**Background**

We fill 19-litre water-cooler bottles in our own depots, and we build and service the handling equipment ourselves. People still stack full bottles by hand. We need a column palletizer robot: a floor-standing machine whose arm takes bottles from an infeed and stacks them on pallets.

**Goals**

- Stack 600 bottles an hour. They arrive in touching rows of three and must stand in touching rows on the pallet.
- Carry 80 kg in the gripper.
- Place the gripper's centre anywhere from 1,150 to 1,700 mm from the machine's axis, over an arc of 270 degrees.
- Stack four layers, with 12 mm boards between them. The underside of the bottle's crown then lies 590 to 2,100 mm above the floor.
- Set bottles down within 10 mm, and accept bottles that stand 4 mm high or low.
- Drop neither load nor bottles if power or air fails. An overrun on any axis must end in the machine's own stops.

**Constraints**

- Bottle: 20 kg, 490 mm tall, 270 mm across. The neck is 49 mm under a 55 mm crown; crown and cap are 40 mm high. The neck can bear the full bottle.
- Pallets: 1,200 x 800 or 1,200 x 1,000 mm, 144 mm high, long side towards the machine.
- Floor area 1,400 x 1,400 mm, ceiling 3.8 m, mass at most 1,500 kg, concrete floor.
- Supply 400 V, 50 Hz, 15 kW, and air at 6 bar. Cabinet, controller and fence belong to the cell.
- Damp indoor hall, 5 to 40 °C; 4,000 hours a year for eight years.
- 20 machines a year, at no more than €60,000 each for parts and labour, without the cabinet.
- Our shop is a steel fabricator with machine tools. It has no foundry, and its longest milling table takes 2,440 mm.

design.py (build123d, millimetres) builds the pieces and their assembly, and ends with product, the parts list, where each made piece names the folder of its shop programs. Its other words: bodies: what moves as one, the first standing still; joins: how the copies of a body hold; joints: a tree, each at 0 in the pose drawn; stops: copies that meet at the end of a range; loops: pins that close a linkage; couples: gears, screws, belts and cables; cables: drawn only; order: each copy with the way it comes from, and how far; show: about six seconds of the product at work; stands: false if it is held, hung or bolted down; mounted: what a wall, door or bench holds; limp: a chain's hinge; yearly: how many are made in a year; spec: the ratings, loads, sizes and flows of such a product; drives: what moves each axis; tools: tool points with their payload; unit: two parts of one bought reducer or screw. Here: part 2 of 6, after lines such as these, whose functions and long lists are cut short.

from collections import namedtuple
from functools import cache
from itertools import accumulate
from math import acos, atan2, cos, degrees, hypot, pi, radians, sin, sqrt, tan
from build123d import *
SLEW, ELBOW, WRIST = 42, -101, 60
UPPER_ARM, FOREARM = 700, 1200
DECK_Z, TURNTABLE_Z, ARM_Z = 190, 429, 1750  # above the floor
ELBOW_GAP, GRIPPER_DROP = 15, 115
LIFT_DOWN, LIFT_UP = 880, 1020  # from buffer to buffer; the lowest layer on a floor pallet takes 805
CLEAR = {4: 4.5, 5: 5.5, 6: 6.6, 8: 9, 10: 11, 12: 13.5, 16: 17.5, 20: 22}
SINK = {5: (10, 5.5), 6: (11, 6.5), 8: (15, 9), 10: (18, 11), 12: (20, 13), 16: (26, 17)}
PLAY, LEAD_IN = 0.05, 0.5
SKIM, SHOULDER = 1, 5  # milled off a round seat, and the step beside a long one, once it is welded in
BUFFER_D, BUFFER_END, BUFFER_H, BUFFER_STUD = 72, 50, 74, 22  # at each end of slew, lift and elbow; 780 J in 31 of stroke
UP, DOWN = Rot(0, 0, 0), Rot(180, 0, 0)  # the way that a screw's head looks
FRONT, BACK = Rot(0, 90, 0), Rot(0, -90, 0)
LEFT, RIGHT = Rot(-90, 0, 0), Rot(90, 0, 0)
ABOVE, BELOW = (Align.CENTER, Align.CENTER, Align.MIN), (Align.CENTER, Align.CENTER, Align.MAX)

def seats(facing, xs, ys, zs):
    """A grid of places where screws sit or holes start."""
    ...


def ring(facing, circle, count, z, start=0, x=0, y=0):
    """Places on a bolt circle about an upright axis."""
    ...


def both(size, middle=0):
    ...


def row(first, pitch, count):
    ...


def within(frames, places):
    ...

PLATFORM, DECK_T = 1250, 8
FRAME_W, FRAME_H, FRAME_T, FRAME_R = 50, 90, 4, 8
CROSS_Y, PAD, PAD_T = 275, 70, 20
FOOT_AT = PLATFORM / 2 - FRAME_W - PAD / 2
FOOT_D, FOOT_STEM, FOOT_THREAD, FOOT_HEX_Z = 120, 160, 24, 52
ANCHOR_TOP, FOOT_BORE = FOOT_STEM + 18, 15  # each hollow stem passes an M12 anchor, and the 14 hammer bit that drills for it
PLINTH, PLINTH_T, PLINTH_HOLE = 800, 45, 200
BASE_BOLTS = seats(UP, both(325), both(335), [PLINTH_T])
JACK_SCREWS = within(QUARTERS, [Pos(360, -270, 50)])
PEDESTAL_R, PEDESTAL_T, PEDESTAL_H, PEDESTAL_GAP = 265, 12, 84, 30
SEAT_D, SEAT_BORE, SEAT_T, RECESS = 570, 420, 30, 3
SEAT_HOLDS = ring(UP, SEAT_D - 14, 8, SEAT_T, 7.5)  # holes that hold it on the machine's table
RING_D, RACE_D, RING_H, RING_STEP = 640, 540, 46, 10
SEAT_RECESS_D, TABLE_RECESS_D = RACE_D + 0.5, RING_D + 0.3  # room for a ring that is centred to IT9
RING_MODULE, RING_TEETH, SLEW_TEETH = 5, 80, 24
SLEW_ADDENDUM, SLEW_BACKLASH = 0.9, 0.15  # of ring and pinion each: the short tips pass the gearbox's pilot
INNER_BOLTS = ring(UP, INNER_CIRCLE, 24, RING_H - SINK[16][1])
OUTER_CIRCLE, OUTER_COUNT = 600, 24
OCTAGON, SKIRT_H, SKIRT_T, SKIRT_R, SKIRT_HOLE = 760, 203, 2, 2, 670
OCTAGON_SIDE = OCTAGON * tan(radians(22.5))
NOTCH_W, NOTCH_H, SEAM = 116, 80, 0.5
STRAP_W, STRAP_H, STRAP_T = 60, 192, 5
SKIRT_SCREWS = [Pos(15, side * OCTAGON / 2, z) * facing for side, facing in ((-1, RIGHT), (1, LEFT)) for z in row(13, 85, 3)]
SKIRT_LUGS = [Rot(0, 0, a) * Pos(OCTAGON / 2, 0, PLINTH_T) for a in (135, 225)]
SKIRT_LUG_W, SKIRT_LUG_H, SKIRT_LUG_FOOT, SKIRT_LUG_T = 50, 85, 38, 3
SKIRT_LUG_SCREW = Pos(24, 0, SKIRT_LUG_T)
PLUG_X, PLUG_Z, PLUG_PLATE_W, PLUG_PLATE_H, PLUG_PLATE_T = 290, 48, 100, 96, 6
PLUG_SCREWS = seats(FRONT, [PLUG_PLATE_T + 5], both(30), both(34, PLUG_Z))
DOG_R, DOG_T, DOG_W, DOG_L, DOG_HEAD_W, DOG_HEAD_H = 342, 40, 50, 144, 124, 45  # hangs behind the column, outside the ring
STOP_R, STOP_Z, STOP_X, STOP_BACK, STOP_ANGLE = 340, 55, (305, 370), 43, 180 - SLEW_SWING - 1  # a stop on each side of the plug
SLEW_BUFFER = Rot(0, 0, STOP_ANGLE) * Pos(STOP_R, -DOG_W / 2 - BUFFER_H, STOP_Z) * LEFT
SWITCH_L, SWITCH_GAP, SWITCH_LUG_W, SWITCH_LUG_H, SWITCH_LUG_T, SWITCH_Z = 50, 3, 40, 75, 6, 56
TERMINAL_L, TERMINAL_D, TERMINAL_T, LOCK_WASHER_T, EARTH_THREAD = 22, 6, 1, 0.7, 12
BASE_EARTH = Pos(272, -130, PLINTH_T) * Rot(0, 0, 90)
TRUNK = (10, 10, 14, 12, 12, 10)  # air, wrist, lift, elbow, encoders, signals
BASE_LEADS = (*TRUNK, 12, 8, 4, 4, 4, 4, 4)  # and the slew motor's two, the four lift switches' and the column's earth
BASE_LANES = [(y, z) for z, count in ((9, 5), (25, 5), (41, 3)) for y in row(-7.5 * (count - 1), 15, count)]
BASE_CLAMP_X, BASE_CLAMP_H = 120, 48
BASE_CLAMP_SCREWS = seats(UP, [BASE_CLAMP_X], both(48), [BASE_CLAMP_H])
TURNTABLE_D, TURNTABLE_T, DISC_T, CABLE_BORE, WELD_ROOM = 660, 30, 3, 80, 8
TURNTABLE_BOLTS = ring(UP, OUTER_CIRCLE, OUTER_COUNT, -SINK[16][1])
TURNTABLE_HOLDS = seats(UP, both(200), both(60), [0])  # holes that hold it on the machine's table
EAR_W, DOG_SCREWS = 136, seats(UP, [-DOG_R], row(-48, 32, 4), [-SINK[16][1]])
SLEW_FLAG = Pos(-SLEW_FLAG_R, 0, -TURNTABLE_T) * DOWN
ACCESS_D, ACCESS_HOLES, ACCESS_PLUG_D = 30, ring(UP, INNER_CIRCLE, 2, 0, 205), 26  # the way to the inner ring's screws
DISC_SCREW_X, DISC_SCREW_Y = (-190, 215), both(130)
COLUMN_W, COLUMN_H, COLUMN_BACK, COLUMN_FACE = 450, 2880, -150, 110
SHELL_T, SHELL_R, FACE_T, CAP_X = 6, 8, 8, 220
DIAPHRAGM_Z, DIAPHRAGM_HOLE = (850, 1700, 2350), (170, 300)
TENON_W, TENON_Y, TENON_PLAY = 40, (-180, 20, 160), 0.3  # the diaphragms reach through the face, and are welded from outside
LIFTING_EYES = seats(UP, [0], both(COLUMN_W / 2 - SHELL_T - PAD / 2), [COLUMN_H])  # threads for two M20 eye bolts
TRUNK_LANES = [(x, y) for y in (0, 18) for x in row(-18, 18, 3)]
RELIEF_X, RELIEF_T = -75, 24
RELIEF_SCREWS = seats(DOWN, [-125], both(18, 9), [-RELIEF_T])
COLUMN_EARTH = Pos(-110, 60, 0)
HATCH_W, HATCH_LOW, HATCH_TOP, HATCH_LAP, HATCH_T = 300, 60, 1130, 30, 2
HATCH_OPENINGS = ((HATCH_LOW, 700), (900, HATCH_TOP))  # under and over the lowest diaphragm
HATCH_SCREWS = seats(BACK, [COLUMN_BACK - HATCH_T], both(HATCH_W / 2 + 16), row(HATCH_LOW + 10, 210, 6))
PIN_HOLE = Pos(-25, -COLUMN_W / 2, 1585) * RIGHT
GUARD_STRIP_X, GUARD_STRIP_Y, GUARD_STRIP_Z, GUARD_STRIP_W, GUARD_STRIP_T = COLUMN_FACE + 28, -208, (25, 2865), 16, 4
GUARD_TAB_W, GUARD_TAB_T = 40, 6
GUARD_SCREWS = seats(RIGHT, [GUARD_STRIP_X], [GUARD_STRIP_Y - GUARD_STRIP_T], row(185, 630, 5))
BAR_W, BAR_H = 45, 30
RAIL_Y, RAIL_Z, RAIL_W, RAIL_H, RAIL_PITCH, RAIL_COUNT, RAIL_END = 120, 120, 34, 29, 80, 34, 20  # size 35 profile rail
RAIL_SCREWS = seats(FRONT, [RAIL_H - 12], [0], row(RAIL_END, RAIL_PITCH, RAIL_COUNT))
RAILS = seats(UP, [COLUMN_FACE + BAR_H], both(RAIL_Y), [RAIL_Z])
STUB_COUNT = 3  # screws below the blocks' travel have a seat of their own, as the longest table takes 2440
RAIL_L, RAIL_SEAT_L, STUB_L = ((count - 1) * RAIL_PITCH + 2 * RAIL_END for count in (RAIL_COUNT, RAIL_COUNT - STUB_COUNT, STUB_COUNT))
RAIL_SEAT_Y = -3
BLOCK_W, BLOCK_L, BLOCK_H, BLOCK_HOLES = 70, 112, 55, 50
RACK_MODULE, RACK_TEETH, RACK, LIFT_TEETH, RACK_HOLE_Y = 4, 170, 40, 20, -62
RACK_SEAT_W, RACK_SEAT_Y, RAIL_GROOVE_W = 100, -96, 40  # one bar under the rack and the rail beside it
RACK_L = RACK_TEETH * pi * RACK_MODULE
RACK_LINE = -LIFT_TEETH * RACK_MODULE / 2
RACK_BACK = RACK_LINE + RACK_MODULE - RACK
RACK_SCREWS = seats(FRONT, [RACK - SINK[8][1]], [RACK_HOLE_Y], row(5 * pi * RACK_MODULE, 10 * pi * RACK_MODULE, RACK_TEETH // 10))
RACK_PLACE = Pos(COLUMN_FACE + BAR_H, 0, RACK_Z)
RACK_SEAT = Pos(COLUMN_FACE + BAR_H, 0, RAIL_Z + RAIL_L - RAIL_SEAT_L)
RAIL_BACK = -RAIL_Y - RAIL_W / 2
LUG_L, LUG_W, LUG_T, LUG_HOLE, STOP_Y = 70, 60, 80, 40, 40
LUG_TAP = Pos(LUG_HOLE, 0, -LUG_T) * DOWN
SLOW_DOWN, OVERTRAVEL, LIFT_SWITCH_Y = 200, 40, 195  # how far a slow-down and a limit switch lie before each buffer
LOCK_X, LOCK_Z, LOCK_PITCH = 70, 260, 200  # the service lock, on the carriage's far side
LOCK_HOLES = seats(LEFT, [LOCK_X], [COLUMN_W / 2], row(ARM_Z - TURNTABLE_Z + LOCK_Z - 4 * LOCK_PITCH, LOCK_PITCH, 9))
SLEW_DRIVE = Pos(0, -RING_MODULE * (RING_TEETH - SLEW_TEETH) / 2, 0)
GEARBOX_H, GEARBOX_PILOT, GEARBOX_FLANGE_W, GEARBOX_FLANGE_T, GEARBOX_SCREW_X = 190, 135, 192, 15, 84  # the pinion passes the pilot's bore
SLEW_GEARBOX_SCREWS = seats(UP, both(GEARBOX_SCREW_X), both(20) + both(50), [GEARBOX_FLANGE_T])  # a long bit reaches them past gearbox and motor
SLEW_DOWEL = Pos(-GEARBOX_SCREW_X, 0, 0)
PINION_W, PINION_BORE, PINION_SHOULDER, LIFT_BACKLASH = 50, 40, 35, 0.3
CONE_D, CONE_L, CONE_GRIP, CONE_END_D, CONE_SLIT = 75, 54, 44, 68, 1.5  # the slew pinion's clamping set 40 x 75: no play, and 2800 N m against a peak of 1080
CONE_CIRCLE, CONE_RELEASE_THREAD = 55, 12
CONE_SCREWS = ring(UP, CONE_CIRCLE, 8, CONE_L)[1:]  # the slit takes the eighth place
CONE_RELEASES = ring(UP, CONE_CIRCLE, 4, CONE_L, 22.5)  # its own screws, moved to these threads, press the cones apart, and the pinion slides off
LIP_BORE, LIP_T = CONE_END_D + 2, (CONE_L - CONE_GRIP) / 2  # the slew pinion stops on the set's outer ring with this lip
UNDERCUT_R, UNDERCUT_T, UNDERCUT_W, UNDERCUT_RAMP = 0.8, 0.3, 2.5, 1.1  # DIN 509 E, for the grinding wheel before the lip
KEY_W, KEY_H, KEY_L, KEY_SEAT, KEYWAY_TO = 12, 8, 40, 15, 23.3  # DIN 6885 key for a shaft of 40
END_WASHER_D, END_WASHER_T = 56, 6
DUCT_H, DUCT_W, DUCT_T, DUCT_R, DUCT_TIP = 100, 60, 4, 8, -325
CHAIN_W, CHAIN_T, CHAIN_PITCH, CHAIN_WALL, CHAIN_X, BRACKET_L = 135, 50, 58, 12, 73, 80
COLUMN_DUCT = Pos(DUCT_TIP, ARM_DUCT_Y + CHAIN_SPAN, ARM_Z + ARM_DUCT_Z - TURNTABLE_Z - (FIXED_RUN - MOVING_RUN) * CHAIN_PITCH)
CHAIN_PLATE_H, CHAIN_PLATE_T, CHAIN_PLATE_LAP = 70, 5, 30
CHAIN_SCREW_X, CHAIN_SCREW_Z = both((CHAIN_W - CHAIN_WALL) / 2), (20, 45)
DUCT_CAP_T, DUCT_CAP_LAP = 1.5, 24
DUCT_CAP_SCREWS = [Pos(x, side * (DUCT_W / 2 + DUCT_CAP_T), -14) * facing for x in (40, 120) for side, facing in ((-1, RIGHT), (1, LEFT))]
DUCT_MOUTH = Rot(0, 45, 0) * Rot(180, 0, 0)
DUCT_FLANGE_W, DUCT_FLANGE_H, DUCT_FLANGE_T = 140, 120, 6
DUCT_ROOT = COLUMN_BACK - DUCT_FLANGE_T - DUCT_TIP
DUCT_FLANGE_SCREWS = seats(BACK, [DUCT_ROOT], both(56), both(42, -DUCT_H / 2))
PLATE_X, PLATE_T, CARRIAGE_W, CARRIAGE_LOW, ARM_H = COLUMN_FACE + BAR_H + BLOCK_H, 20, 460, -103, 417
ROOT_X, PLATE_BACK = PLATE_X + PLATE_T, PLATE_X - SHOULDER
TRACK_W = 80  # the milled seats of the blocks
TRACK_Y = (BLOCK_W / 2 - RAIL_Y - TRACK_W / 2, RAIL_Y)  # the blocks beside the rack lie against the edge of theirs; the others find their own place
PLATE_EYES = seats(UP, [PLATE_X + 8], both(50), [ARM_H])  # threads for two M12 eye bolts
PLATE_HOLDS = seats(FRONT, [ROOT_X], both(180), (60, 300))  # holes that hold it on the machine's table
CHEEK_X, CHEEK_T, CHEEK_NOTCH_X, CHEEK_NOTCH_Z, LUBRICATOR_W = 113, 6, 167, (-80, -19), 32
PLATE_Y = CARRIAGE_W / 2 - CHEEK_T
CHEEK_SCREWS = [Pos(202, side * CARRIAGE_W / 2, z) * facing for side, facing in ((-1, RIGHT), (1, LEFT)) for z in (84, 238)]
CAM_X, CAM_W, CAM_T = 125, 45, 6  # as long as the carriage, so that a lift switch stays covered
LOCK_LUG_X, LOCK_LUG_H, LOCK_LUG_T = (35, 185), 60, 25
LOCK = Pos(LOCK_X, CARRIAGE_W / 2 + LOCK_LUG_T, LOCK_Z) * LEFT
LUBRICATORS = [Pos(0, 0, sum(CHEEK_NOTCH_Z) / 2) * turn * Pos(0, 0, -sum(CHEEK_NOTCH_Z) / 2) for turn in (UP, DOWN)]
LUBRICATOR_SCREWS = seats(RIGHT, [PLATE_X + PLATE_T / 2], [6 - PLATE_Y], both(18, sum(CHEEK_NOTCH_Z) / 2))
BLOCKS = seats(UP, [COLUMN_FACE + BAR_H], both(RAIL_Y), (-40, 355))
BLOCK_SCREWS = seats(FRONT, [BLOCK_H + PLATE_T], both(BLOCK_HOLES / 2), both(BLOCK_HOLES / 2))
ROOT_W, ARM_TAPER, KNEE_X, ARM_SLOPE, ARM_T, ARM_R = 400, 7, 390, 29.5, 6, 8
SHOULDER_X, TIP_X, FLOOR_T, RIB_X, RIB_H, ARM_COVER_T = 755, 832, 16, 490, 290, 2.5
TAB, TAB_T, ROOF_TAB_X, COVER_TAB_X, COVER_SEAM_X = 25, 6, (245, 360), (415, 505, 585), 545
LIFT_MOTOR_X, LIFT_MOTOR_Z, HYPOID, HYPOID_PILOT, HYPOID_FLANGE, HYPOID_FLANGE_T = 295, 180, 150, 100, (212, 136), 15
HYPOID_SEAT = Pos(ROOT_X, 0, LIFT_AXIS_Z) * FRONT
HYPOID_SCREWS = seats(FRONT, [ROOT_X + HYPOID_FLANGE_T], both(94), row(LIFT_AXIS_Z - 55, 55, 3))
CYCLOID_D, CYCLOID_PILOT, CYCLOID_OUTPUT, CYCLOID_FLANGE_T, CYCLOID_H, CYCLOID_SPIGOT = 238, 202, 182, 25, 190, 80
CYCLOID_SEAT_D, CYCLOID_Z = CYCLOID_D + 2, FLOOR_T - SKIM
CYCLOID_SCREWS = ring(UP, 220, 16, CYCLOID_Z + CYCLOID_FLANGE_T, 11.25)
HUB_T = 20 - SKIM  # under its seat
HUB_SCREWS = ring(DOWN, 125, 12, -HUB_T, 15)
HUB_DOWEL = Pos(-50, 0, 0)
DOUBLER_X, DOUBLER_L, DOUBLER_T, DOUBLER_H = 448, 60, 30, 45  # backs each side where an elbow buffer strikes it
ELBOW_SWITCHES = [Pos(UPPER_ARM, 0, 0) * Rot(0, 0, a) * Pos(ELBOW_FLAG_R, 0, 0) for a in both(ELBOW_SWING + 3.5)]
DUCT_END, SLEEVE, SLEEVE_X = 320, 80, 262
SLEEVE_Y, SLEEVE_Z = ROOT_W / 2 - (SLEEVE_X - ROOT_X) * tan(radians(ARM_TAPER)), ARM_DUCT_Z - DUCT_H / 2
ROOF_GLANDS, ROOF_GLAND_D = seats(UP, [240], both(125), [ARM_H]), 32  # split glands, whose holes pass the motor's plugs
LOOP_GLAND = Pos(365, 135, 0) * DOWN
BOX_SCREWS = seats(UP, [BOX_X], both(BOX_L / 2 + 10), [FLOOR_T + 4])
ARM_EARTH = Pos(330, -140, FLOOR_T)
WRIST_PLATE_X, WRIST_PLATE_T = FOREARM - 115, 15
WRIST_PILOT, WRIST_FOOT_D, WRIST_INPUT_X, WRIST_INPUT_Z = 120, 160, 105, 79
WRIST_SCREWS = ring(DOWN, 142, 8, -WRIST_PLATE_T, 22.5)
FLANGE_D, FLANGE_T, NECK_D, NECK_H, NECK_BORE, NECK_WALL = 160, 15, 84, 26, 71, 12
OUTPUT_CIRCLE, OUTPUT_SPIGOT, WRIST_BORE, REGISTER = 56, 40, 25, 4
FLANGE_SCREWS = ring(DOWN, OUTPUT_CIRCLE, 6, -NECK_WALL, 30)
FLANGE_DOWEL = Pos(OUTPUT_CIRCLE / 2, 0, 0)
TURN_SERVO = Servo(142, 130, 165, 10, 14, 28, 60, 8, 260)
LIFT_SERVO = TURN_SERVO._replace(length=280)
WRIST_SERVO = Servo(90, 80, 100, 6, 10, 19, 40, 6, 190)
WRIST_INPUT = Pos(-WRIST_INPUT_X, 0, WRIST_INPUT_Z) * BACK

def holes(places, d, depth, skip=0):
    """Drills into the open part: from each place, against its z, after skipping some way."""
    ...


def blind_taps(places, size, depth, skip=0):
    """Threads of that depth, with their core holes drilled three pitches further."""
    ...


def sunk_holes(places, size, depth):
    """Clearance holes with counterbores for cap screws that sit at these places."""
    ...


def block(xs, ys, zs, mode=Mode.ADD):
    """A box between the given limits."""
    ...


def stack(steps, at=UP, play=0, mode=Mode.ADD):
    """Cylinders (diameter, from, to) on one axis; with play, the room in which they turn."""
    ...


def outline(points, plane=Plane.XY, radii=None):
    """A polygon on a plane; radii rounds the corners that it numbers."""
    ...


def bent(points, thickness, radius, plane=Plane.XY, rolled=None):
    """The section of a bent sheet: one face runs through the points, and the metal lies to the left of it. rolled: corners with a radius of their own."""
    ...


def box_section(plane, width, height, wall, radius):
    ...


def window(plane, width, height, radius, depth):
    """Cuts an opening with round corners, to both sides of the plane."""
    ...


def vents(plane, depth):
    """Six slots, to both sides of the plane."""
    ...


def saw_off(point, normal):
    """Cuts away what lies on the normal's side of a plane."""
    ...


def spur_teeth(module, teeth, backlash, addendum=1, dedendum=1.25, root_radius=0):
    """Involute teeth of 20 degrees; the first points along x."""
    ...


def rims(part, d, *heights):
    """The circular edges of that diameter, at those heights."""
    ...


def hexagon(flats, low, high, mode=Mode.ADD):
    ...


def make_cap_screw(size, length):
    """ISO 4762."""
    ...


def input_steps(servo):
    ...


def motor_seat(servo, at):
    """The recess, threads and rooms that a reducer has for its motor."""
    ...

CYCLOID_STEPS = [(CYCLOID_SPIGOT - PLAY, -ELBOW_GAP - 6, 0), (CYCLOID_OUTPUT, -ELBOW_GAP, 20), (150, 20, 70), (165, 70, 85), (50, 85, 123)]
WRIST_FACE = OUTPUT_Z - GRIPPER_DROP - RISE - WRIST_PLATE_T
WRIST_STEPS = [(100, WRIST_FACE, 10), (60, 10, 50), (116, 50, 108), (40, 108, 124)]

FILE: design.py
def make_elbow_output():
    with BuildPart() as output:
        stack(CYCLOID_STEPS)
        stack(input_steps(TURN_SERVO), Pos(0, 0, CYCLOID_H), 0.5, Mode.SUBTRACT)
        holes(within([Pos(0, 0, -ELBOW_GAP)], HUB_SCREWS), 12, 24, HUB_T)
        holes([HUB_DOWEL * Pos(0, 0, -ELBOW_GAP) * DOWN], 10 + PLAY, 17)
    return output.part


def make_wrist_reducer():
    half = WRIST_SERVO.frame / 2
    with BuildPart() as housing:
        stack([(WRIST_PILOT - PLAY, -22, 0), (WRIST_FOOT_D, 0, 14), (140, 0, 124)])
        block((-WRIST_INPUT_X, 0), both(half), both(half, WRIST_INPUT_Z))
        holes(WRIST_SCREWS, 8, 14, WRIST_PLATE_T)
        motor_seat(WRIST_SERVO, WRIST_INPUT)
        stack(WRIST_STEPS, play=PLAY, mode=Mode.SUBTRACT)
    return housing.part


def make_wrist_output():
    face = Pos(0, 0, WRIST_FACE)
    with BuildPart() as output:
        stack(WRIST_STEPS)
        stack([(WRIST_BORE, WRIST_FACE, 124), (OUTPUT_SPIGOT, WRIST_FACE, WRIST_FACE + 5)], mode=Mode.SUBTRACT)
        holes(within([face], FLANGE_SCREWS), 8, 16, NECK_WALL)
        holes([face * FLANGE_DOWEL * DOWN], 8 + PLAY, 13)
    return output.part


def pinion(module, teeth, backlash, bore, addendum=1):
    with BuildPart() as gear:
        extrude(spur_teeth(module, teeth, backlash, addendum, root_radius=0.47 * module), PINION_W, dir=(0, 0, 1))
        stack([(bore, 0, PINION_W)], mode=Mode.SUBTRACT)
        chamfer(rims(gear, bore, 0, PINION_W), LEAD_IN)
    return gear.part


def make_slew_pinion():
    """Its bore is ground to H7 for the clamping set, which swells the teeth by 0.1 across and so takes 0.04 of their backlash."""
    r, ground = CONE_D / 2, LIP_T + UNDERCUT_W
    seat = [(0, LIP_T), (r + UNDERCUT_T, LIP_T), (r + UNDERCUT_T, ground - UNDERCUT_RAMP), (r, ground), (r, PINION_W), (0, PINION_W)]
    with BuildPart() as gear:
        add(pinion(RING_MODULE, SLEW_TEETH, SLEW_BACKLASH, LIP_BORE, SLEW_ADDENDUM))
        revolve(outline(seat, Plane.XZ, {1: UNDERCUT_R}), Axis.Z, mode=Mode.SUBTRACT)
        chamfer(rims(gear, CONE_D, PINION_W), LEAD_IN)
    return gear.part


def make_cone_lock():
    """As tightened: its screws draw two slit cones into a slit outer ring. Slack, it slides on by hand with about 0.05 of play."""
    with BuildPart() as lock:
        stack([(CONE_END_D, 0, CONE_L), (CONE_D, LIP_T, LIP_T + CONE_GRIP)])
        stack([(PINION_BORE, 0, CONE_L)], mode=Mode.SUBTRACT)
        chamfer(rims(lock, PINION_BORE, 0) + rims(lock, CONE_D, LIP_T), LEAD_IN)
        block((0, CONE_D), both(CONE_SLIT / 2), (0, CONE_L), Mode.SUBTRACT)
        holes(CONE_RELEASES, 8, CONE_RELEASE_THREAD)
        with Locations(*CONE_SCREWS):
            add(make_cap_screw(8, 50))
    return lock.part


def make_lift_pinion():
    with BuildPart() as gear:
        add(pinion(RACK_MODULE, LIFT_TEETH, LIFT_BACKLASH, PINION_BORE))
        block((0, KEYWAY_TO), both(KEY_W / 2), (0, PINION_W), Mode.SUBTRACT)
    return gear.part


def make_end_washer():
    with BuildPart() as washer:
        stack([(END_WASHER_D, 0, END_WASHER_T)])
        stack([(CLEAR[12], 0, END_WASHER_T)], mode=Mode.SUBTRACT)
        chamfer(rims(washer, END_WASHER_D, 0, END_WASHER_T), LEAD_IN)
    return washer.part


# ================================================================ platform
def make_deck():
    with BuildPart() as deck:
        Box(PLATFORM, PLATFORM, DECK_T, align=BELOW)
        holes(BASE_BOLTS, CLEAR[20], DECK_T, PLINTH_T)
        holes(seats(UP, both(FOOT_AT), both(FOOT_AT), [0]), 30, DECK_T)  # for the drill, and the socket on the anchors' nuts
    return deck.part


def make_frame_rail():
    with BuildPart() as rail:
        extrude(box_section(Plane.YZ, FRAME_W, FRAME_H, FRAME_T, FRAME_R), PLATFORM / 2, both=True)
        for end in (-1, 1):
            saw_off((end * (PLATFORM - FRAME_W) / 2, 0, 0), (end, 1, 0))
    return rail.part


def make_cross_member():
    with BuildPart() as member:
        extrude(box_section(Plane.YZ, FRAME_W, FRAME_H, FRAME_T, FRAME_R), PLATFORM / 2 - FRAME_W, both=True)
    return member.part


def thread_pad(size):
    with BuildPart() as pad:
        Box(PAD, PAD, PAD_T, align=ABOVE)
        stack([(size, 0, PAD_T)], mode=Mode.SUBTRACT)
    return pad.part


def make_thread_pad():
    return thread_pad(20)


def make_foot_pad():
    return thread_pad(FOOT_THREAD)


def make_levelling_foot():
    """Turns on its anchor to level the platform; the anchor's nut then draws it onto the floor."""
    r, stem = FOOT_D / 2, FOOT_THREAD / 2
    with BuildPart() as foot:
        revolve(outline([(0, 0), (r, 0), (r, 4), (36, 8), (22, 38), (stem, 42), (stem, FOOT_STEM), (0, FOOT_STEM)], Plane.XZ, {3: 8, 4: 8}), Axis.Z)
        hexagon(FOOT_THREAD + 1, 38, FOOT_HEX_Z)
        stack([(FOOT_BORE, 0, FOOT_STEM)], mode=Mode.SUBTRACT)
    return foot.part


# ================================================================ base
def make_base_plate():
    with BuildPart() as plate:
        Box(PLINTH, PLINTH, PLINTH_T, align=ABOVE)
        stack([(PLINTH_HOLE, 0, PLINTH_T)], mode=Mode.SUBTRACT)
        holes(BASE_BOLTS, CLEAR[20], PLINTH_T)
        holes(JACK_SCREWS, 16, 50)
        blind_taps(within(SKIRT_LUGS, [SKIRT_LUG_SCREW]), 8, 16, SKIRT_LUG_T)
        blind_taps([BASE_EARTH], 6, EARTH_THREAD)
        blind_taps(BASE_CLAMP_SCREWS, 6, 15, BASE_CLAMP_H - PLINTH_T)
    return plate.part


def make_pedestal():
    """One of two rolled arcs: the cables come in by the front gap, and a grease brush reaches the teeth by the rear one."""
    with BuildPart() as pedestal:
        with BuildSketch(Plane.XZ.rotated((0, 0, 90 + PEDESTAL_GAP / 2))):
            with Locations((PEDESTAL_R - PEDESTAL_T, 0)):
                Rectangle(PEDESTAL_T, PEDESTAL_H, align=Align.MIN)
        revolve(axis=Axis.Z, revolution_arc=180 - PEDESTAL_GAP)
    return pedestal.part


def make_ring_seat():
    with BuildPart() as seat:
        stack([(SEAT_D, 0, SEAT_T)])
        stack([(SEAT_BORE, 0, SEAT_T), (SEAT_RECESS_D, SEAT_T - RECESS, SEAT_T)], mode=Mode.SUBTRACT)
        chamfer(rims(seat, SEAT_RECESS_D, SEAT_T), LEAD_IN)
        holes(INNER_BOLTS, 16, SEAT_T)
        holes(SEAT_HOLDS, CLEAR[5], SEAT_T)
    return seat.part


RACE_STEPS = [(RACE_D - PLAY, 0, RING_H), (RACE_D + 16, 20, 36)]


def make_inner_ring():
    with BuildPart() as inner:
        stack(RACE_STEPS)
        teeth = spur_teeth(RING_MODULE, RING_TEETH, -SLEW_BACKLASH, 1.25, SLEW_ADDENDUM)
        extrude(Rot(0, 0, SLEW - 90) * teeth, RING_H, dir=(0, 0, 1), mode=Mode.SUBTRACT)
        sunk_holes(INNER_BOLTS, 16, RING_H)
    return inner.part


def make_outer_ring():
    with BuildPart() as outer:
        stack([(RING_D - PLAY, RING_STEP, RING_STEP + RING_H)])
        stack([*RACE_STEPS, (RACE_D - PLAY, 0, 2 * RING_H)], play=PLAY, mode=Mode.SUBTRACT)
        holes(ring(UP, OUTER_CIRCLE, OUTER_COUNT, RING_STEP + RING_H), 16, RING_H)
    return outer.part


def half_octagon(start):
    a, b = OCTAGON / 2, OCTAGON_SIDE / 2
    return [(start, -a), (b, -a), (a, -b), (a, b), (b, a), (start, a)]


def make_rear_skirt():
    with BuildPart() as skirt:
        extrude(bent(half_octagon(SEAM), SKIRT_T, SKIRT_R), SKIRT_H)
    return skirt.part


def make_front_skirt():
    with BuildPart() as skirt:
        add(make_rear_skirt())
        window(Plane.YZ.offset(OCTAGON / 2), NOTCH_W, 2 * NOTCH_H, 5, 10)
        holes(SKIRT_SCREWS, CLEAR[5], SKIRT_T)
    return skirt.part


def make_skirt_top():
    with BuildPart() as top:
        extrude(outline(half_octagon(SEAM), radii=dict.fromkeys(range(1, 5), SKIRT_R + SKIRT_T)), SKIRT_T)
        stack([(SKIRT_HOLE, 0, SKIRT_T)], mode=Mode.SUBTRACT)
    return top.part


def make_seam_strap():
    with BuildPart() as strap:
        block(both(STRAP_W / 2), both(STRAP_T / 2), (SKIRT_H - 8 - STRAP_H, SKIRT_H - 8))
        holes(within([Pos(0, OCTAGON / 2 - STRAP_T / 2, 0)], SKIRT_SCREWS[:3]), 5, STRAP_T)
    return strap.part


def make_skirt_lug():
    half = SKIRT_LUG_W / 2
    with BuildPart() as lug:
        extrude(bent([(0, SKIRT_LUG_H), (0, 0), (SKIRT_LUG_FOOT, 0)], SKIRT_LUG_T, 4, Plane.XZ), half, both=True)
        for side in (-1, 1):
            corner = [(side * half, 25), (side * half, SKIRT_LUG_H), (side * 8, SKIRT_LUG_H)]
            extrude(outline(corner, Plane.YZ), SKIRT_LUG_T, mode=Mode.SUBTRACT)
        holes([SKIRT_LUG_SCREW], CLEAR[8], SKIRT_LUG_T)
    return lug.part


def make_plug_plate():
    with BuildPart() as plate:
        block((0, PLUG_PLATE_T), both(PLUG_PLATE_W / 2), (0, PLUG_PLATE_H))
        window(Plane.YZ.shift_origin((0, 0, PLUG_Z)), 78, 50, 6, PLUG_PLATE_T)
        holes(PLUG_SCREWS, 5, 20)
    return plate.part


def make_base_plug():
    """A heavy-duty plug: its bulkhead housing and the hood that takes the conduit."""
    with BuildPart() as plug:
        block((PLUG_PLATE_T, PLUG_PLATE_T + 5), both(40), both(40, PLUG_Z))
        block((PLUG_PLATE_T, 70), both(40), both(28, PLUG_Z))
        stack([(54, 70, 84)], Pos(0, 0, PLUG_Z) * FRONT)
        holes(PLUG_SCREWS, CLEAR[5], 5)
    return plug.part


def make_base_clamp():
    """Holds the leads down where they leave the base plate, so that their twist and pull end here."""
    with BuildPart() as clamp:
        block(both(12, BASE_CLAMP_X), both(56), (0, BASE_CLAMP_H))
        for d, (y, z) in zip(BASE_LEADS, BASE_LANES):
            stack([(d, *both(12))], Pos(BASE_CLAMP_X, y, z) * FRONT, mode=Mode.SUBTRACT)
        holes(BASE_CLAMP_SCREWS, CLEAR[6], BASE_CLAMP_H)
    return clamp.part


def make_slew_stop():
    """Its slanted face carries a buffer square to the dog; turned over, it serves the other end."""
    with BuildPart() as stop:
        block(STOP_X, (STOP_BACK, 3 * STOP_BACK), (0, 2 * STOP_Z))
        saw_off(SLEW_BUFFER.position, Plane(SLEW_BUFFER).z_dir)
        blind_taps([SLEW_BUFFER], 16, BUFFER_STUD + 2)
    return stop.part


def make_switch_lug():
    with BuildPart() as lug:
        block(both(SWITCH_LUG_W / 2), (0, SWITCH_LUG_T), (0, SWITCH_LUG_H))
        holes([Pos(0, 0, SWITCH_Z) * RIGHT], 12, SWITCH_LUG_T)
    return lug.part


# ================================================================ column
def make_turntable():
    """Its top is finished before the column is welded on, from outside; ring seat, pilot and the gearbox's holes are cut afterwards, from below."""
    ear = -DOG_R - DOG_T / 2
    with BuildPart() as table:
        stack([(TURNTABLE_D, -TURNTABLE_T, 0)])
        extrude(outline([(0, EAR_W / 2), (ear, EAR_W / 2), (ear, -EAR_W / 2), (0, -EAR_W / 2)], radii={1: 12, 2: 12}), -TURNTABLE_T)
        stack([(TABLE_RECESS_D, -TURNTABLE_T, RECESS - TURNTABLE_T)], mode=Mode.SUBTRACT)
        stack([(RACE_D - 20, -TURNTABLE_T, 0)])
        stack([(GEARBOX_PILOT, -TURNTABLE_T, 0)], SLEW_DRIVE, mode=Mode.SUBTRACT)
        chamfer(rims(table, GEARBOX_PILOT, 0) + rims(table, TABLE_RECESS_D, -TURNTABLE_T), LEAD_IN)
        stack([(CABLE_BORE, -TURNTABLE_T, 0)], mode=Mode.SUBTRACT)
        sunk_holes(TURNTABLE_BOLTS + DOG_SCREWS, 16, TURNTABLE_T)
        holes(within([SLEW_DRIVE], SLEW_GEARBOX_SCREWS), 12, TURNTABLE_T, GEARBOX_FLANGE_T)
        holes([SLEW_DRIVE * SLEW_DOWEL], 10 + PLAY, TURNTABLE_T)
        holes([SLEW_FLAG], 16, TURNTABLE_T)
        holes(ACCESS_HOLES, ACCESS_D, TURNTABLE_T)
        blind_taps([COLUMN_EARTH], 6, EARTH_THREAD)
        blind_taps(seats(UP, DISC_SCREW_X, DISC_SCREW_Y, [0]), 6, 12)
        holes(TURNTABLE_HOLDS, CLEAR[8], TURNTABLE_T)
    return table.part


def turntable_cover(side, screw_x):
    with BuildPart() as cover:
        stack([(TURNTABLE_D, 0, DISC_T)])
        saw_off((side * SEAM, 0, 0), (-side, 0, 0))
        middle = Plane.XY.shift_origin(((COLUMN_BACK + COLUMN_FACE) / 2, 0, 0))
        window(middle, COLUMN_FACE - COLUMN_BACK + 2 * WELD_ROOM, COLUMN_W + 2 * WELD_ROOM, WELD_ROOM, DISC_T)
        holes(seats(UP, [screw_x], DISC_SCREW_Y, [DISC_T]), CLEAR[6], DISC_T)
    return cover.part


def make_rear_disc():
    with BuildPart() as cover:
        add(turntable_cover(-1, DISC_SCREW_X[0]))
        holes(ACCESS_HOLES[:1], ACCESS_PLUG_D, DISC_T, -DISC_T)
    return cover.part


def make_front_disc():
    return turntable_cover(1, DISC_SCREW_X[1])


def make_slew_dog(stock=0):
    """A tee that is screwed under the turntable's ear; stock is what the flame leaves on its top to be faced."""
    top, head = -TURNTABLE_T, -TURNTABLE_T - DOG_HEAD_H
    half = [(DOG_HEAD_W / 2, top + stock), (DOG_HEAD_W / 2, head), (DOG_W / 2, head), (DOG_W / 2, top - DOG_L)]
    with BuildPart() as dog:
        extrude(outline(half + [(-y, z) for y, z in half[::-1]], Plane.YZ.offset(-DOG_R), {2: 20, 5: 20}), DOG_T / 2, both=True)
        blind_taps(DOG_SCREWS, 16, 30, TURNTABLE_T - SINK[16][1])
    return dog.part


def make_column_shell():
    y, x = COLUMN_W / 2, COLUMN_FACE - FACE_T
    back = Plane.YZ.offset(COLUMN_BACK)
    duct = COLUMN_DUCT.position
    with BuildPart() as shell:
        extrude(bent([(x, y), (COLUMN_BACK, y), (COLUMN_BACK, -y), (x, -y)], SHELL_T, SHELL_R), COLUMN_H)
        for low, high in HATCH_OPENINGS:
            window(back.shift_origin((COLUMN_BACK, 0, (low + high) / 2)), HATCH_W, high - low, 30, SHELL_T)
        window(back.shift_origin((COLUMN_BACK, duct.Y, duct.Z - DUCT_H / 2)), DUCT_W - 8, DUCT_H - 8, 6, SHELL_T)
        holes(HATCH_SCREWS, 6, SHELL_T, HATCH_T)
        holes(within([COLUMN_DUCT], DUCT_FLANGE_SCREWS), 6, SHELL_T, DUCT_FLANGE_T)
        holes([PIN_HOLE], 12, SHELL_T)
        holes(LOCK_HOLES, CLEAR[20], SHELL_T)
    return shell.part


CARRIAGE_LOWEST = ARM_Z - TURNTABLE_Z + CARRIAGE_LOW - LIFT_DOWN
CARRIAGE_HIGHEST = ARM_Z - TURNTABLE_Z + ARM_H + LIFT_UP
TOP_STRIKER_Z = ARM_H + COLUMN_H - LUG_T - BUFFER_H - CARRIAGE_HIGHEST  # the upper stop lies against the cap
LIFT_SWITCHES = seats(BACK, [CAM_X - SWITCH_GAP], [LIFT_SWITCH_Y],
                      (CARRIAGE_LOWEST + OVERTRAVEL, CARRIAGE_LOWEST + SLOW_DOWN, CARRIAGE_HIGHEST - SLOW_DOWN, CARRIAGE_HIGHEST - OVERTRAVEL))
LIFT_SWITCH_SEATS = seats(FRONT, [COLUMN_FACE], [LIFT_SWITCH_Y], [switch.position.Z for switch in LIFT_SWITCHES])


def make_column_face():
    with BuildPart() as face:
        block((COLUMN_FACE - FACE_T, COLUMN_FACE), both(COLUMN_W / 2), (0, COLUMN_H))
        holes(LIFT_SWITCH_SEATS, 12, FACE_T)
        with Locations(*seats(UP, [COLUMN_FACE], TENON_Y, [z + SHELL_T / 2 for z in DIAPHRAGM_Z])):
            Box(2 * FACE_T, TENON_W + 2 * TENON_PLAY, SHELL_T + 2 * TENON_PLAY, mode=Mode.SUBTRACT)
    return face.part


def make_stop_lug():
    """Stands on its root at x = 0; on the column it takes a buffer, on the carriage it strikes one."""
    with BuildPart() as lug:
        block((0, LUG_L), both(LUG_W / 2), (-LUG_T, 0))
        blind_taps([LUG_TAP], 16, BUFFER_STUD + 2)
    return lug.part


def make_guard_strip():
    with BuildPart() as strip:
        block(both(GUARD_STRIP_W / 2, GUARD_STRIP_X), (GUARD_STRIP_Y - GUARD_STRIP_T, GUARD_STRIP_Y), GUARD_STRIP_Z)
        holes(GUARD_SCREWS, CLEAR[5], GUARD_STRIP_T)
    return strip.part


def make_guard_tab():
    """Lies under its screw, and reaches back to the column's face."""
    with BuildPart() as tab:
        block((COLUMN_FACE - GUARD_STRIP_X, GUARD_STRIP_W / 2), both(GUARD_TAB_W / 2), (-GUARD_TAB_T, 0))
        holes([UP], 5, GUARD_TAB_T)
    return tab.part


def make_diaphragm():
    y, back, front, cut = COLUMN_W / 2 - SHELL_T, COLUMN_BACK + SHELL_T, COLUMN_FACE - FACE_T, 15
    with BuildPart() as plate:
        extrude(outline([(front, -y), (front, y), (back + cut, y), (back, y - cut), (back, cut - y), (back + cut, -y)]), SHELL_T)
        for middle in TENON_Y:
            block((front, COLUMN_FACE), both(TENON_W / 2, middle), (0, SHELL_T))
        window(Plane.XY.shift_origin(((back + front) / 2, 0, 0)), *DIAPHRAGM_HOLE, 50, SHELL_T)
        holes(RELIEF_SCREWS, 6, SHELL_T, RELIEF_T)
    return plate.part


def make_strain_relief():
    """Hangs under the lowest diaphragm and carries the trunk, which twists between here and the base."""
    with BuildPart() as clamp:
        block((COLUMN_BACK + 14, RELIEF_X + 32), both(29, 9), (-RELIEF_T, 0))
        for d, (x, y) in zip(TRUNK, TRUNK_LANES):
            holes([Pos(RELIEF_X + x, y, 0)], d, RELIEF_T)
        holes(RELIEF_SCREWS, CLEAR[6], RELIEF_T)
    return clamp.part


def make_column_cap():
    y = COLUMN_W / 2
    with BuildPart() as cap:
        extrude(outline([(COLUMN_BACK, y), (COLUMN_BACK, -y), (CAP_X, -y), (CAP_X, y)], radii=dict.fromkeys((0, 1), SHELL_R + SHELL_T)), SHELL_T)
        holes(LIFTING_EYES, CLEAR[20], SHELL_T, COLUMN_H - SHELL_T)
    return cap.part


def make_hatch():
    with BuildPart() as hatch:
        with BuildSketch(Plane.YZ.shift_origin((0, 0, (HATCH_LOW + HATCH_TOP) / 2)).offset(COLUMN_BACK)):
            RectangleRounded(HATCH_W + 2 * HATCH_LAP, HATCH_TOP - HATCH_LOW + 2 * HATCH_LAP, 10)
        extrude(amount=-HATCH_T)
        holes(HATCH_SCREWS, CLEAR[6], HATCH_T)
        for z in (HATCH_LOW + 70, HATCH_OPENINGS[0][1] - 70):  # air for the slew motor
            vents(Plane.YZ.shift_origin((0, 0, z)).offset(COLUMN_BACK), HATCH_T)
    return hatch.part


def long_seat(length, middle, edge, screws):
    """A bar with a step milled along it: the rail lies on the step, and is pushed against its edge."""
    with BuildPart() as seat:
        block((-BAR_H, SHOULDER), both(BAR_W / 2, middle), (0, length))
        block((0, SHOULDER), (edge, edge + BAR_W), (0, length), Mode.SUBTRACT)
        blind_taps(screws, 8, 20, screws[0].position.X)
    return seat.part

def make_rail_seat():
    return long_seat(RAIL_SEAT_L, RAIL_SEAT_Y, -RAIL_W / 2, RAIL_SCREWS[:-STUB_COUNT])


def make_rail_stub():
    return long_seat(STUB_L, RAIL_SEAT_Y, -RAIL_W / 2, RAIL_SCREWS[:STUB_COUNT])


def make_rack_seat():
    """Has a groove for the rail and a step for the rack, each with a shoulder; the torch reaches both its edges."""
    with BuildPart() as seat:
        block((-BAR_H, SHOULDER), both(RACK_SEAT_W / 2, RACK_SEAT_Y), (0, RAIL_SEAT_L))
        for edge, width in ((RAIL_BACK, RAIL_GROOVE_W), (RACK_BACK, RACK)):
            block((0, SHOULDER), (edge, edge + width), (0, RAIL_SEAT_L), Mode.SUBTRACT)
        for place, screws in ((RAILS[0], RAIL_SCREWS[STUB_COUNT:]), (RACK_PLACE, RACK_SCREWS)):
            blind_taps(within([RACK_SEAT.inverse() * place], screws), 8, 20, screws[0].position.X)
    return seat.part


def rail_section(play=0):
    y, waist, top = RAIL_W / 2 + play, RAIL_W / 2 - 5 + play, RAIL_H + play
    side = [(0, y), (8, y), (12, waist), (16 - play, waist), (21 - play, y), (top - 3, y), (top, y - 3)]
    return outline([(x, -v) for x, v in side] + side[::-1])


def make_rail():
    with BuildPart() as rail:
        extrude(rail_section(), RAIL_L)
        holes(RAIL_SCREWS, CLEAR[8], RAIL_H)
        holes(RAIL_SCREWS, 14, RAIL_H, -RAIL_H)
    return rail.part


def make_guide_block():
    with BuildPart() as guide:
        block((7.5, BLOCK_H), both(BLOCK_W / 2), both(40))
        block((7.5, BLOCK_H - 2), both(BLOCK_W / 2 - 1), both(BLOCK_L / 2))  # end caps with wipers
        extrude(rail_section(PLAY), BLOCK_L, both=True, mode=Mode.SUBTRACT)
        holes(BLOCK_SCREWS, 8, 12, PLATE_T)
    return guide.part


def make_rack():
    m, lean = RACK_MODULE, tan(radians(20))
    tip, root, back = RACK_LINE + m, RACK_LINE - 1.25 * m, RACK_BACK
    tooth = [(root, -pi * m / 4 - 1.25 * m * lean), (tip, m * lean - pi * m / 4), (tip, pi * m / 4 - m * lean), (root, pi * m / 4 + 1.25 * m * lean)]
    teeth = [(y, z + (k + 0.5) * pi * m) for k in range(RACK_TEETH) for y, z in tooth]
    with BuildPart() as rack:
        extrude(outline([(back, 0), (root, 0), *teeth, (root, RACK_L), (back, RACK_L)], Plane.YZ), RACK)
        sunk_holes(RACK_SCREWS, 8, RACK)
    return rack.part


def duct(length):
    """A box tube along x under z = 0, cut back at 45 degrees from its tip, with a slot under the chain."""
    with BuildPart() as tube:
        extrude(box_section(Plane.YZ.shift_origin((0, 0, -DUCT_H / 2)), DUCT_W, DUCT_H, DUCT_T, DUCT_R), length)
        saw_off((0, 0, 0), (-1, 0, -1))
        window(Plane.XY.shift_origin((CHAIN_X + 2, 0, 0)), CHAIN_W - 2 * CHAIN_WALL - 4, 40, 8, DUCT_T + 1)
        holes(within([DUCT_MOUTH], DUCT_CAP_SCREWS), 4, DUCT_T, DUCT_CAP_T)
    return tube.part


def make_column_duct():
    return duct(DUCT_ROOT)


def make_duct_flange():
    with BuildPart() as flange:
        with BuildSketch(Plane.YZ.shift_origin((0, 0, -DUCT_H / 2)).offset(DUCT_ROOT)):
            RectangleRounded(DUCT_FLANGE_W, DUCT_FLANGE_H, 6)
            RectangleRounded(DUCT_W - 2 * DUCT_T, DUCT_H - 2 * DUCT_T, 6, mode=Mode.SUBTRACT)
        extrude(amount=DUCT_FLANGE_T)
        holes(DUCT_FLANGE_SCREWS, CLEAR[6], DUCT_FLANGE_T)
    return flange.part


def make_duct_cap():
    """A channel over a duct's slanted mouth, which lies in z = 0."""
    y, top, length = DUCT_W / 2 + DUCT_CAP_T, 2 * DUCT_CAP_T, DUCT_H * sqrt(2)
    with BuildPart() as cap:
        extrude(bent([(y, -DUCT_CAP_LAP), (y, top), (-y, top), (-y, -DUCT_CAP_LAP)], DUCT_CAP_T, DUCT_CAP_T, Plane.YZ), length)
        corner = [(0, -8), (DUCT_CAP_LAP - 8, -DUCT_CAP_LAP), (0, -DUCT_CAP_LAP)]
        extrude(outline(corner, Plane.XZ), y, both=True, mode=Mode.SUBTRACT)
        holes(DUCT_CAP_SCREWS, CLEAR[4], DUCT_CAP_T)
    return cap.part


def make_chain_plate():
    left, right = both(CHAIN_W / 2 + 4, CHAIN_X)
    lap = left + 70
    with BuildPart() as plate:
        points = [(left, CHAIN_PLATE_H), (left, 8), (lap, 8), (lap, -CHAIN_PLATE_LAP), (right, -CHAIN_PLATE_LAP), (right, CHAIN_PLATE_H)]
        extrude(outline(points, Plane.XZ), CHAIN_PLATE_T / 2, both=True)
        holes(within([Pos(CHAIN_X, 0, 0)], seats(RIGHT, CHAIN_SCREW_X, [-CHAIN_PLATE_T / 2], CHAIN_SCREW_Z)), 5, CHAIN_PLATE_T)
    return plate.part


FIXED_SCREWS = seats(RIGHT, CHAIN_SCREW_X, [-CHAIN_T / 2], [CHAIN_PITCH - BRACKET_L + z for z in CHAIN_SCREW_Z])
MOVING_SCREWS = seats(LEFT, CHAIN_SCREW_X, [CHAIN_T / 2], [BRACKET_L - z for z in CHAIN_SCREW_Z])


def chain_link(low, high, eyes=True, pins=True, screws=()):
    """A closed link along z: eyes in its outer cheeks at z = 0, pins and a visor one pitch further on."""
    outer, inner, play = CHAIN_W / 2, CHAIN_W / 2 - CHAIN_WALL, 0.2
    middle, front = (outer + inner) / 2, Pos(0, 0, CHAIN_PITCH) * FRONT
    outer_cheeks, inner_cheeks = [(CHAIN_T, middle, outer), (CHAIN_T, -outer, -middle)], [(CHAIN_T, inner, middle - play), (CHAIN_T, play - middle, -inner)]
    with BuildPart() as link:
        block(both(outer), both(CHAIN_T / 2), (low, high))
        block(both(inner), both(CHAIN_T / 2 - 2), (low, high), Mode.SUBTRACT)
        if pins:
            stack(outer_cheeks, front, play, Mode.SUBTRACT)
            stack([*inner_cheeks, (CHAIN_T - 4 - 2 * play, -inner, inner), (16, inner, outer), (16, -outer, -inner)], front)
            stack([(CHAIN_T - 8, -inner, inner)], front, mode=Mode.SUBTRACT)
            block(both(inner), both(17), (0, 2 * CHAIN_PITCH), Mode.SUBTRACT)
        if eyes:
            stack(inner_cheeks, FRONT, play, Mode.SUBTRACT)
            stack(outer_cheeks, FRONT)
            stack([(16 + play, -outer, outer)], FRONT, mode=Mode.SUBTRACT)
        if screws:
            holes(screws, 5.2, CHAIN_T)
    return link.part


def make_chain_link():
    return chain_link(8, CHAIN_PITCH - 8)


def make_fixed_bracket():
    return chain_link(CHAIN_PITCH - BRACKET_L, CHAIN_PITCH - 8, eyes=False, screws=FIXED_SCREWS)


def make_moving_bracket():
    return chain_link(8, BRACKET_L, pins=False, screws=MOVING_SCREWS)


# ================================================================ carriage and upper arm
def arm_half(x, inside=False):
    """Half the width of the upper arm."""
    return ROOT_W / 2 - (x - ROOT_X) * tan(radians(ARM_TAPER)) - inside * ARM_T / cos(radians(ARM_TAPER))


def arm_top(x):
    return ARM_H - max(x - KNEE_X, 0) * tan(radians(ARM_SLOPE))


TIP_Y = arm_half(SHOULDER_X) - (TIP_X - SHOULDER_X)
SIDE = Pos(ROOT_X, ROOT_W / 2, 0) * Rot(0, 0, -ARM_TAPER) * Pos(ARM_T * tan(radians(ARM_TAPER)), -ARM_T / 2, 0)
SIDES = [SIDE, Pos(SIDE.position.X, -SIDE.position.Y, 0) * Rot(0, 0, ARM_TAPER)]
SLOPE, STRETCH = Pos(KNEE_X, 0, ARM_H) * Rot(0, ARM_SLOPE, 0), 1 / cos(radians(ARM_SLOPE))
COVER_TABS = [SLOPE * Pos((x - KNEE_X) * STRETCH, side * arm_half(x, True), 0)
              * Rot(0, 0, -side * degrees(atan2(tan(radians(ARM_TAPER)) * cos(radians(ARM_SLOPE)), 1))) * Pos(0, -side * TAB / 2, 0)
              for x in COVER_TAB_X for side in (-1, 1)]
COVER_SCREWS = within(COVER_TABS, [Pos(0, 0, ARM_COVER_T)])
COVER_GLAND = SLOPE * Pos(260, -100, ARM_COVER_T)
ROOF_TABS = [Pos(x, side * arm_half(x, True), ARM_H - ARM_T) * Rot(0, 0, -side * ARM_TAPER) * Pos(0, -side * TAB / 2, 0) for x in ROOF_TAB_X for side in (-1, 1)]
ROOF_SCREWS = within(ROOF_TABS, [Pos(0, 0, ARM_T)])
DOUBLERS = [Pos(DOUBLER_X, side * arm_half(DOUBLER_X, True), FLOOR_T) * Rot(0, 0, -side * ARM_TAPER) * Pos(0, -side * DOUBLER_T / 2, 0) for side in (-1, 1)]


def make_carriage_plate():
    with BuildPart() as plate:
        block((PLATE_BACK, ROOT_X), both(PLATE_Y), (CARRIAGE_LOW, ARM_H))
        holes([HYPOID_SEAT], HYPOID_PILOT, PLATE_T + SHOULDER)
        chamfer(plate.edges().filter_by(GeomType.CIRCLE).sort_by(Axis.X)[-1], LEAD_IN)
        for side, y in zip((-1, 1), TRACK_Y):
            block((PLATE_BACK, PLATE_X), both(TRACK_W / 2, y), (CARRIAGE_LOW, ARM_H), Mode.SUBTRACT)
            block((PLATE_BACK, ROOT_X), (side * PLATE_Y, side * (PLATE_Y - LUBRICATOR_W)), CHEEK_NOTCH_Z, Mode.SUBTRACT)
        blind_taps(within(LUBRICATORS, LUBRICATOR_SCREWS), 5, 11, LUBRICATOR_W - 6)
        blind_taps(CHEEK_SCREWS, 5, 11, CHEEK_T)
        blind_taps(PLATE_EYES, 12, 24)
        holes(within(BLOCKS, BLOCK_SCREWS), CLEAR[8], PLATE_T)
        holes(HYPOID_SCREWS, 12, PLATE_T, HYPOID_FLANGE_T)
        holes(PLATE_HOLDS, CLEAR[6], PLATE_T + SHOULDER)
    return plate.part


def make_cheek():
    with BuildPart() as cheek:
        block((CHEEK_X, ROOT_X), both(CHEEK_T / 2), (CARRIAGE_LOW, ARM_H))
        block((CHEEK_NOTCH_X, ROOT_X), both(CHEEK_T / 2), CHEEK_NOTCH_Z, Mode.SUBTRACT)
        holes(CHEEK_SCREWS[:2], CLEAR[5], CHEEK_T, (CARRIAGE_W - CHEEK_T) / 2)  # the screws hold it for welding
    return cheek.part


def make_switch_cam():
    with BuildPart() as cam:
        block((CAM_X, CAM_X + CAM_T), (PLATE_Y - CAM_W, PLATE_Y), (CARRIAGE_LOW, ARM_H))
    return cam.part


def make_lock_lug():
    """Before work under the arm or on the lift's drive, its bolt is screwed into a hole of the column's side."""
    with BuildPart() as lug:
        block(LOCK_LUG_X, (CARRIAGE_W / 2, CARRIAGE_W / 2 + LOCK_LUG_T), both(LOCK_LUG_H / 2, LOCK_Z))
        holes([LOCK], 20, LOCK_LUG_T)
    return lug.part


def make_lubricator():
    low, high = CHEEK_NOTCH_Z
    with BuildPart() as box:
        block((CHEEK_NOTCH_X + 1, ROOT_X), (-PLATE_Y, LUBRICATOR_W - PLATE_Y), (low + 1, high - 1))
        with Locations(*seats(UP, [PLATE_X], [-PLATE_Y], row(low + 10.5, 10, 5))):
            Box(60, 4, 3, mode=Mode.SUBTRACT)
        holes(LUBRICATOR_SCREWS, CLEAR[5], LUBRICATOR_W)
        holes(LUBRICATOR_SCREWS, 10, 6, -6)
    return box.part


def along_side(x):
    return (x - SIDE.position.X) / cos(radians(ARM_TAPER))


def make_left_side():
    corner = Pos(SHOULDER_X - ARM_T / sqrt(2), arm_half(SHOULDER_X) - ARM_T / sqrt(2), 0)  # the inner edge of the tip
    knee, end = along_side(KNEE_X - 0.5), (SIDE.inverse() * corner).position.X
    drop = (end - knee) * cos(radians(ARM_TAPER)) * tan(radians(ARM_SLOPE))
    with BuildPart() as side:
        extrude(outline([(0, 0), (end, 0), (end, ARM_H - drop), (knee, ARM_H), (0, ARM_H)], Plane.XZ), ARM_T / 2, both=True)
    return side.part


def make_right_side():
    with BuildPart() as side:
        add(make_left_side())
        window(Plane.XZ.shift_origin((along_side(SLEEVE_X), 0, SLEEVE_Z)), SLEEVE - 10, SLEEVE - 10, 10, ARM_T)
    return side.part


def make_arm_tip():
    y, run = arm_half(SHOULDER_X), TIP_X - SHOULDER_X
    with BuildPart() as tip:
        extrude(bent([(SHOULDER_X, -y), (TIP_X, -TIP_Y), (TIP_X, TIP_Y), (SHOULDER_X, y)], ARM_T, ARM_R), arm_top(SHOULDER_X))
        block((TIP_X - 10, TIP_X), both(TIP_Y), (arm_top(TIP_X), ARM_H), Mode.SUBTRACT)
        for side in (-1, 1):
            wing = Plane((SHOULDER_X, side * y, 0), x_dir=(1, -side, 0), z_dir=(-side, -1, 0))
            slant = [(0, arm_top(SHOULDER_X)), (run * sqrt(2) - 8, arm_top(TIP_X)), (run * sqrt(2), arm_top(TIP_X)), (run * sqrt(2), ARM_H), (0, ARM_H)]
            extrude(outline(slant, wing), 2 * ARM_T, both=True, mode=Mode.SUBTRACT)
    return tip.part


def make_arm_floor():
    inset = ARM_T * sqrt(2)
    shoulder, tip = SHOULDER_X - 3, TIP_X - ARM_T
    half = [(ROOT_X, arm_half(ROOT_X, True)), (shoulder - 8, arm_half(shoulder - 8, True)), (shoulder + 6, arm_half(SHOULDER_X) - inset - 3), (tip, TIP_Y + ARM_T - inset)]
    axis = Pos(UPPER_ARM, 0, 0)
    with BuildPart() as floor:
        extrude(outline([(x, -y) for x, y in half] + half[::-1], radii={3: ARM_R, 4: ARM_R}), FLOOR_T)
        stack([(CYCLOID_PILOT, 0, FLOOR_T), (CYCLOID_SEAT_D, CYCLOID_Z, FLOOR_T)], axis, mode=Mode.SUBTRACT)
        chamfer(rims(floor, CYCLOID_PILOT, CYCLOID_Z), LEAD_IN)
        holes(within([axis], CYCLOID_SCREWS), 10, FLOOR_T, CYCLOID_FLANGE_T)
        holes(within(ELBOW_SWITCHES, [DOWN]), 12, FLOOR_T)
        holes([LOOP_GLAND], 32, FLOOR_T)
        holes(BOX_SCREWS, 6, FLOOR_T, 4)
        holes([ARM_EARTH], 6, FLOOR_T)
    return floor.part


def make_arm_roof():
    """Comes off, so that the lift's gearbox can be lifted out."""
    half = [(x, arm_half(x, True) - SEAM) for x in (ROOT_X + SEAM, KNEE_X - SEAM)]
    room = LIFT_SERVO.frame / 2 + 3
    with BuildPart() as roof:
        extrude(outline([(x, -y) for x, y in half] + half[::-1], Plane.XY.offset(ARM_H)), -ARM_T)
        block((ROOT_X, LIFT_MOTOR_X + room), both(room), (0, ARM_H), Mode.SUBTRACT)
        holes(ROOF_GLANDS, ROOF_GLAND_D, ARM_T)
        holes(ROOF_SCREWS, CLEAR[5], ARM_T)
    return roof.part


def make_doubler():
    with BuildPart() as doubler:
        Box(DOUBLER_L, DOUBLER_T, DOUBLER_H, align=ABOVE)
    return doubler.part


def make_arm_rib():
    with BuildPart() as rib:
        block((RIB_X, RIB_X + ARM_T), both(arm_half(RIB_X + ARM_T, True)), (FLOOR_T, RIB_H))
        window(Plane.YZ.shift_origin((0, 0, 190)).offset(RIB_X), 230, 130, 30, ARM_T)
    return rib.part


def make_cover_tab():
    with BuildPart() as tab:
        Box(TAB, TAB, TAB_T, align=BELOW)
        holes([UP], 5, TAB_T)
    return tab.part


def slope_cover(corners, screws):
    """Lies on the slope, in z = 0; corners: x and half the width, as seen from above."""
    half = [((x - KNEE_X) * STRETCH, y) for x, y in corners]
    with BuildPart() as cover:
        extrude(outline([(x, -y) for x, y in half] + half[::-1]), ARM_COVER_T)
        holes(within([SLOPE.inverse()], screws), CLEAR[5], ARM_COVER_T)
    return cover.part


def make_arm_cover():
    """Opens the way to the terminal box and the blocks' screws."""
    return slope_cover([(x, arm_half(x)) for x in (KNEE_X, COVER_SEAM_X - SEAM)], COVER_SCREWS[:4])


def make_tip_cover():
    """Lies round the elbow motor."""
    corners = [(x, arm_half(x)) for x in (COVER_SEAM_X + SEAM, SHOULDER_X)] + [(TIP_X - 1, TIP_Y)]
    with BuildPart() as cover:
        add(slope_cover(corners, COVER_SCREWS[4:]))
        window(Plane.XY.shift_origin(((UPPER_ARM - KNEE_X) * STRETCH, 0, 0)), (TURN_SERVO.frame + 8) * STRETCH, TURN_SERVO.frame + 6, 4, ARM_COVER_T)
        holes([SLOPE.inverse() * COVER_GLAND], 30, ARM_COVER_T)
    return cover.part
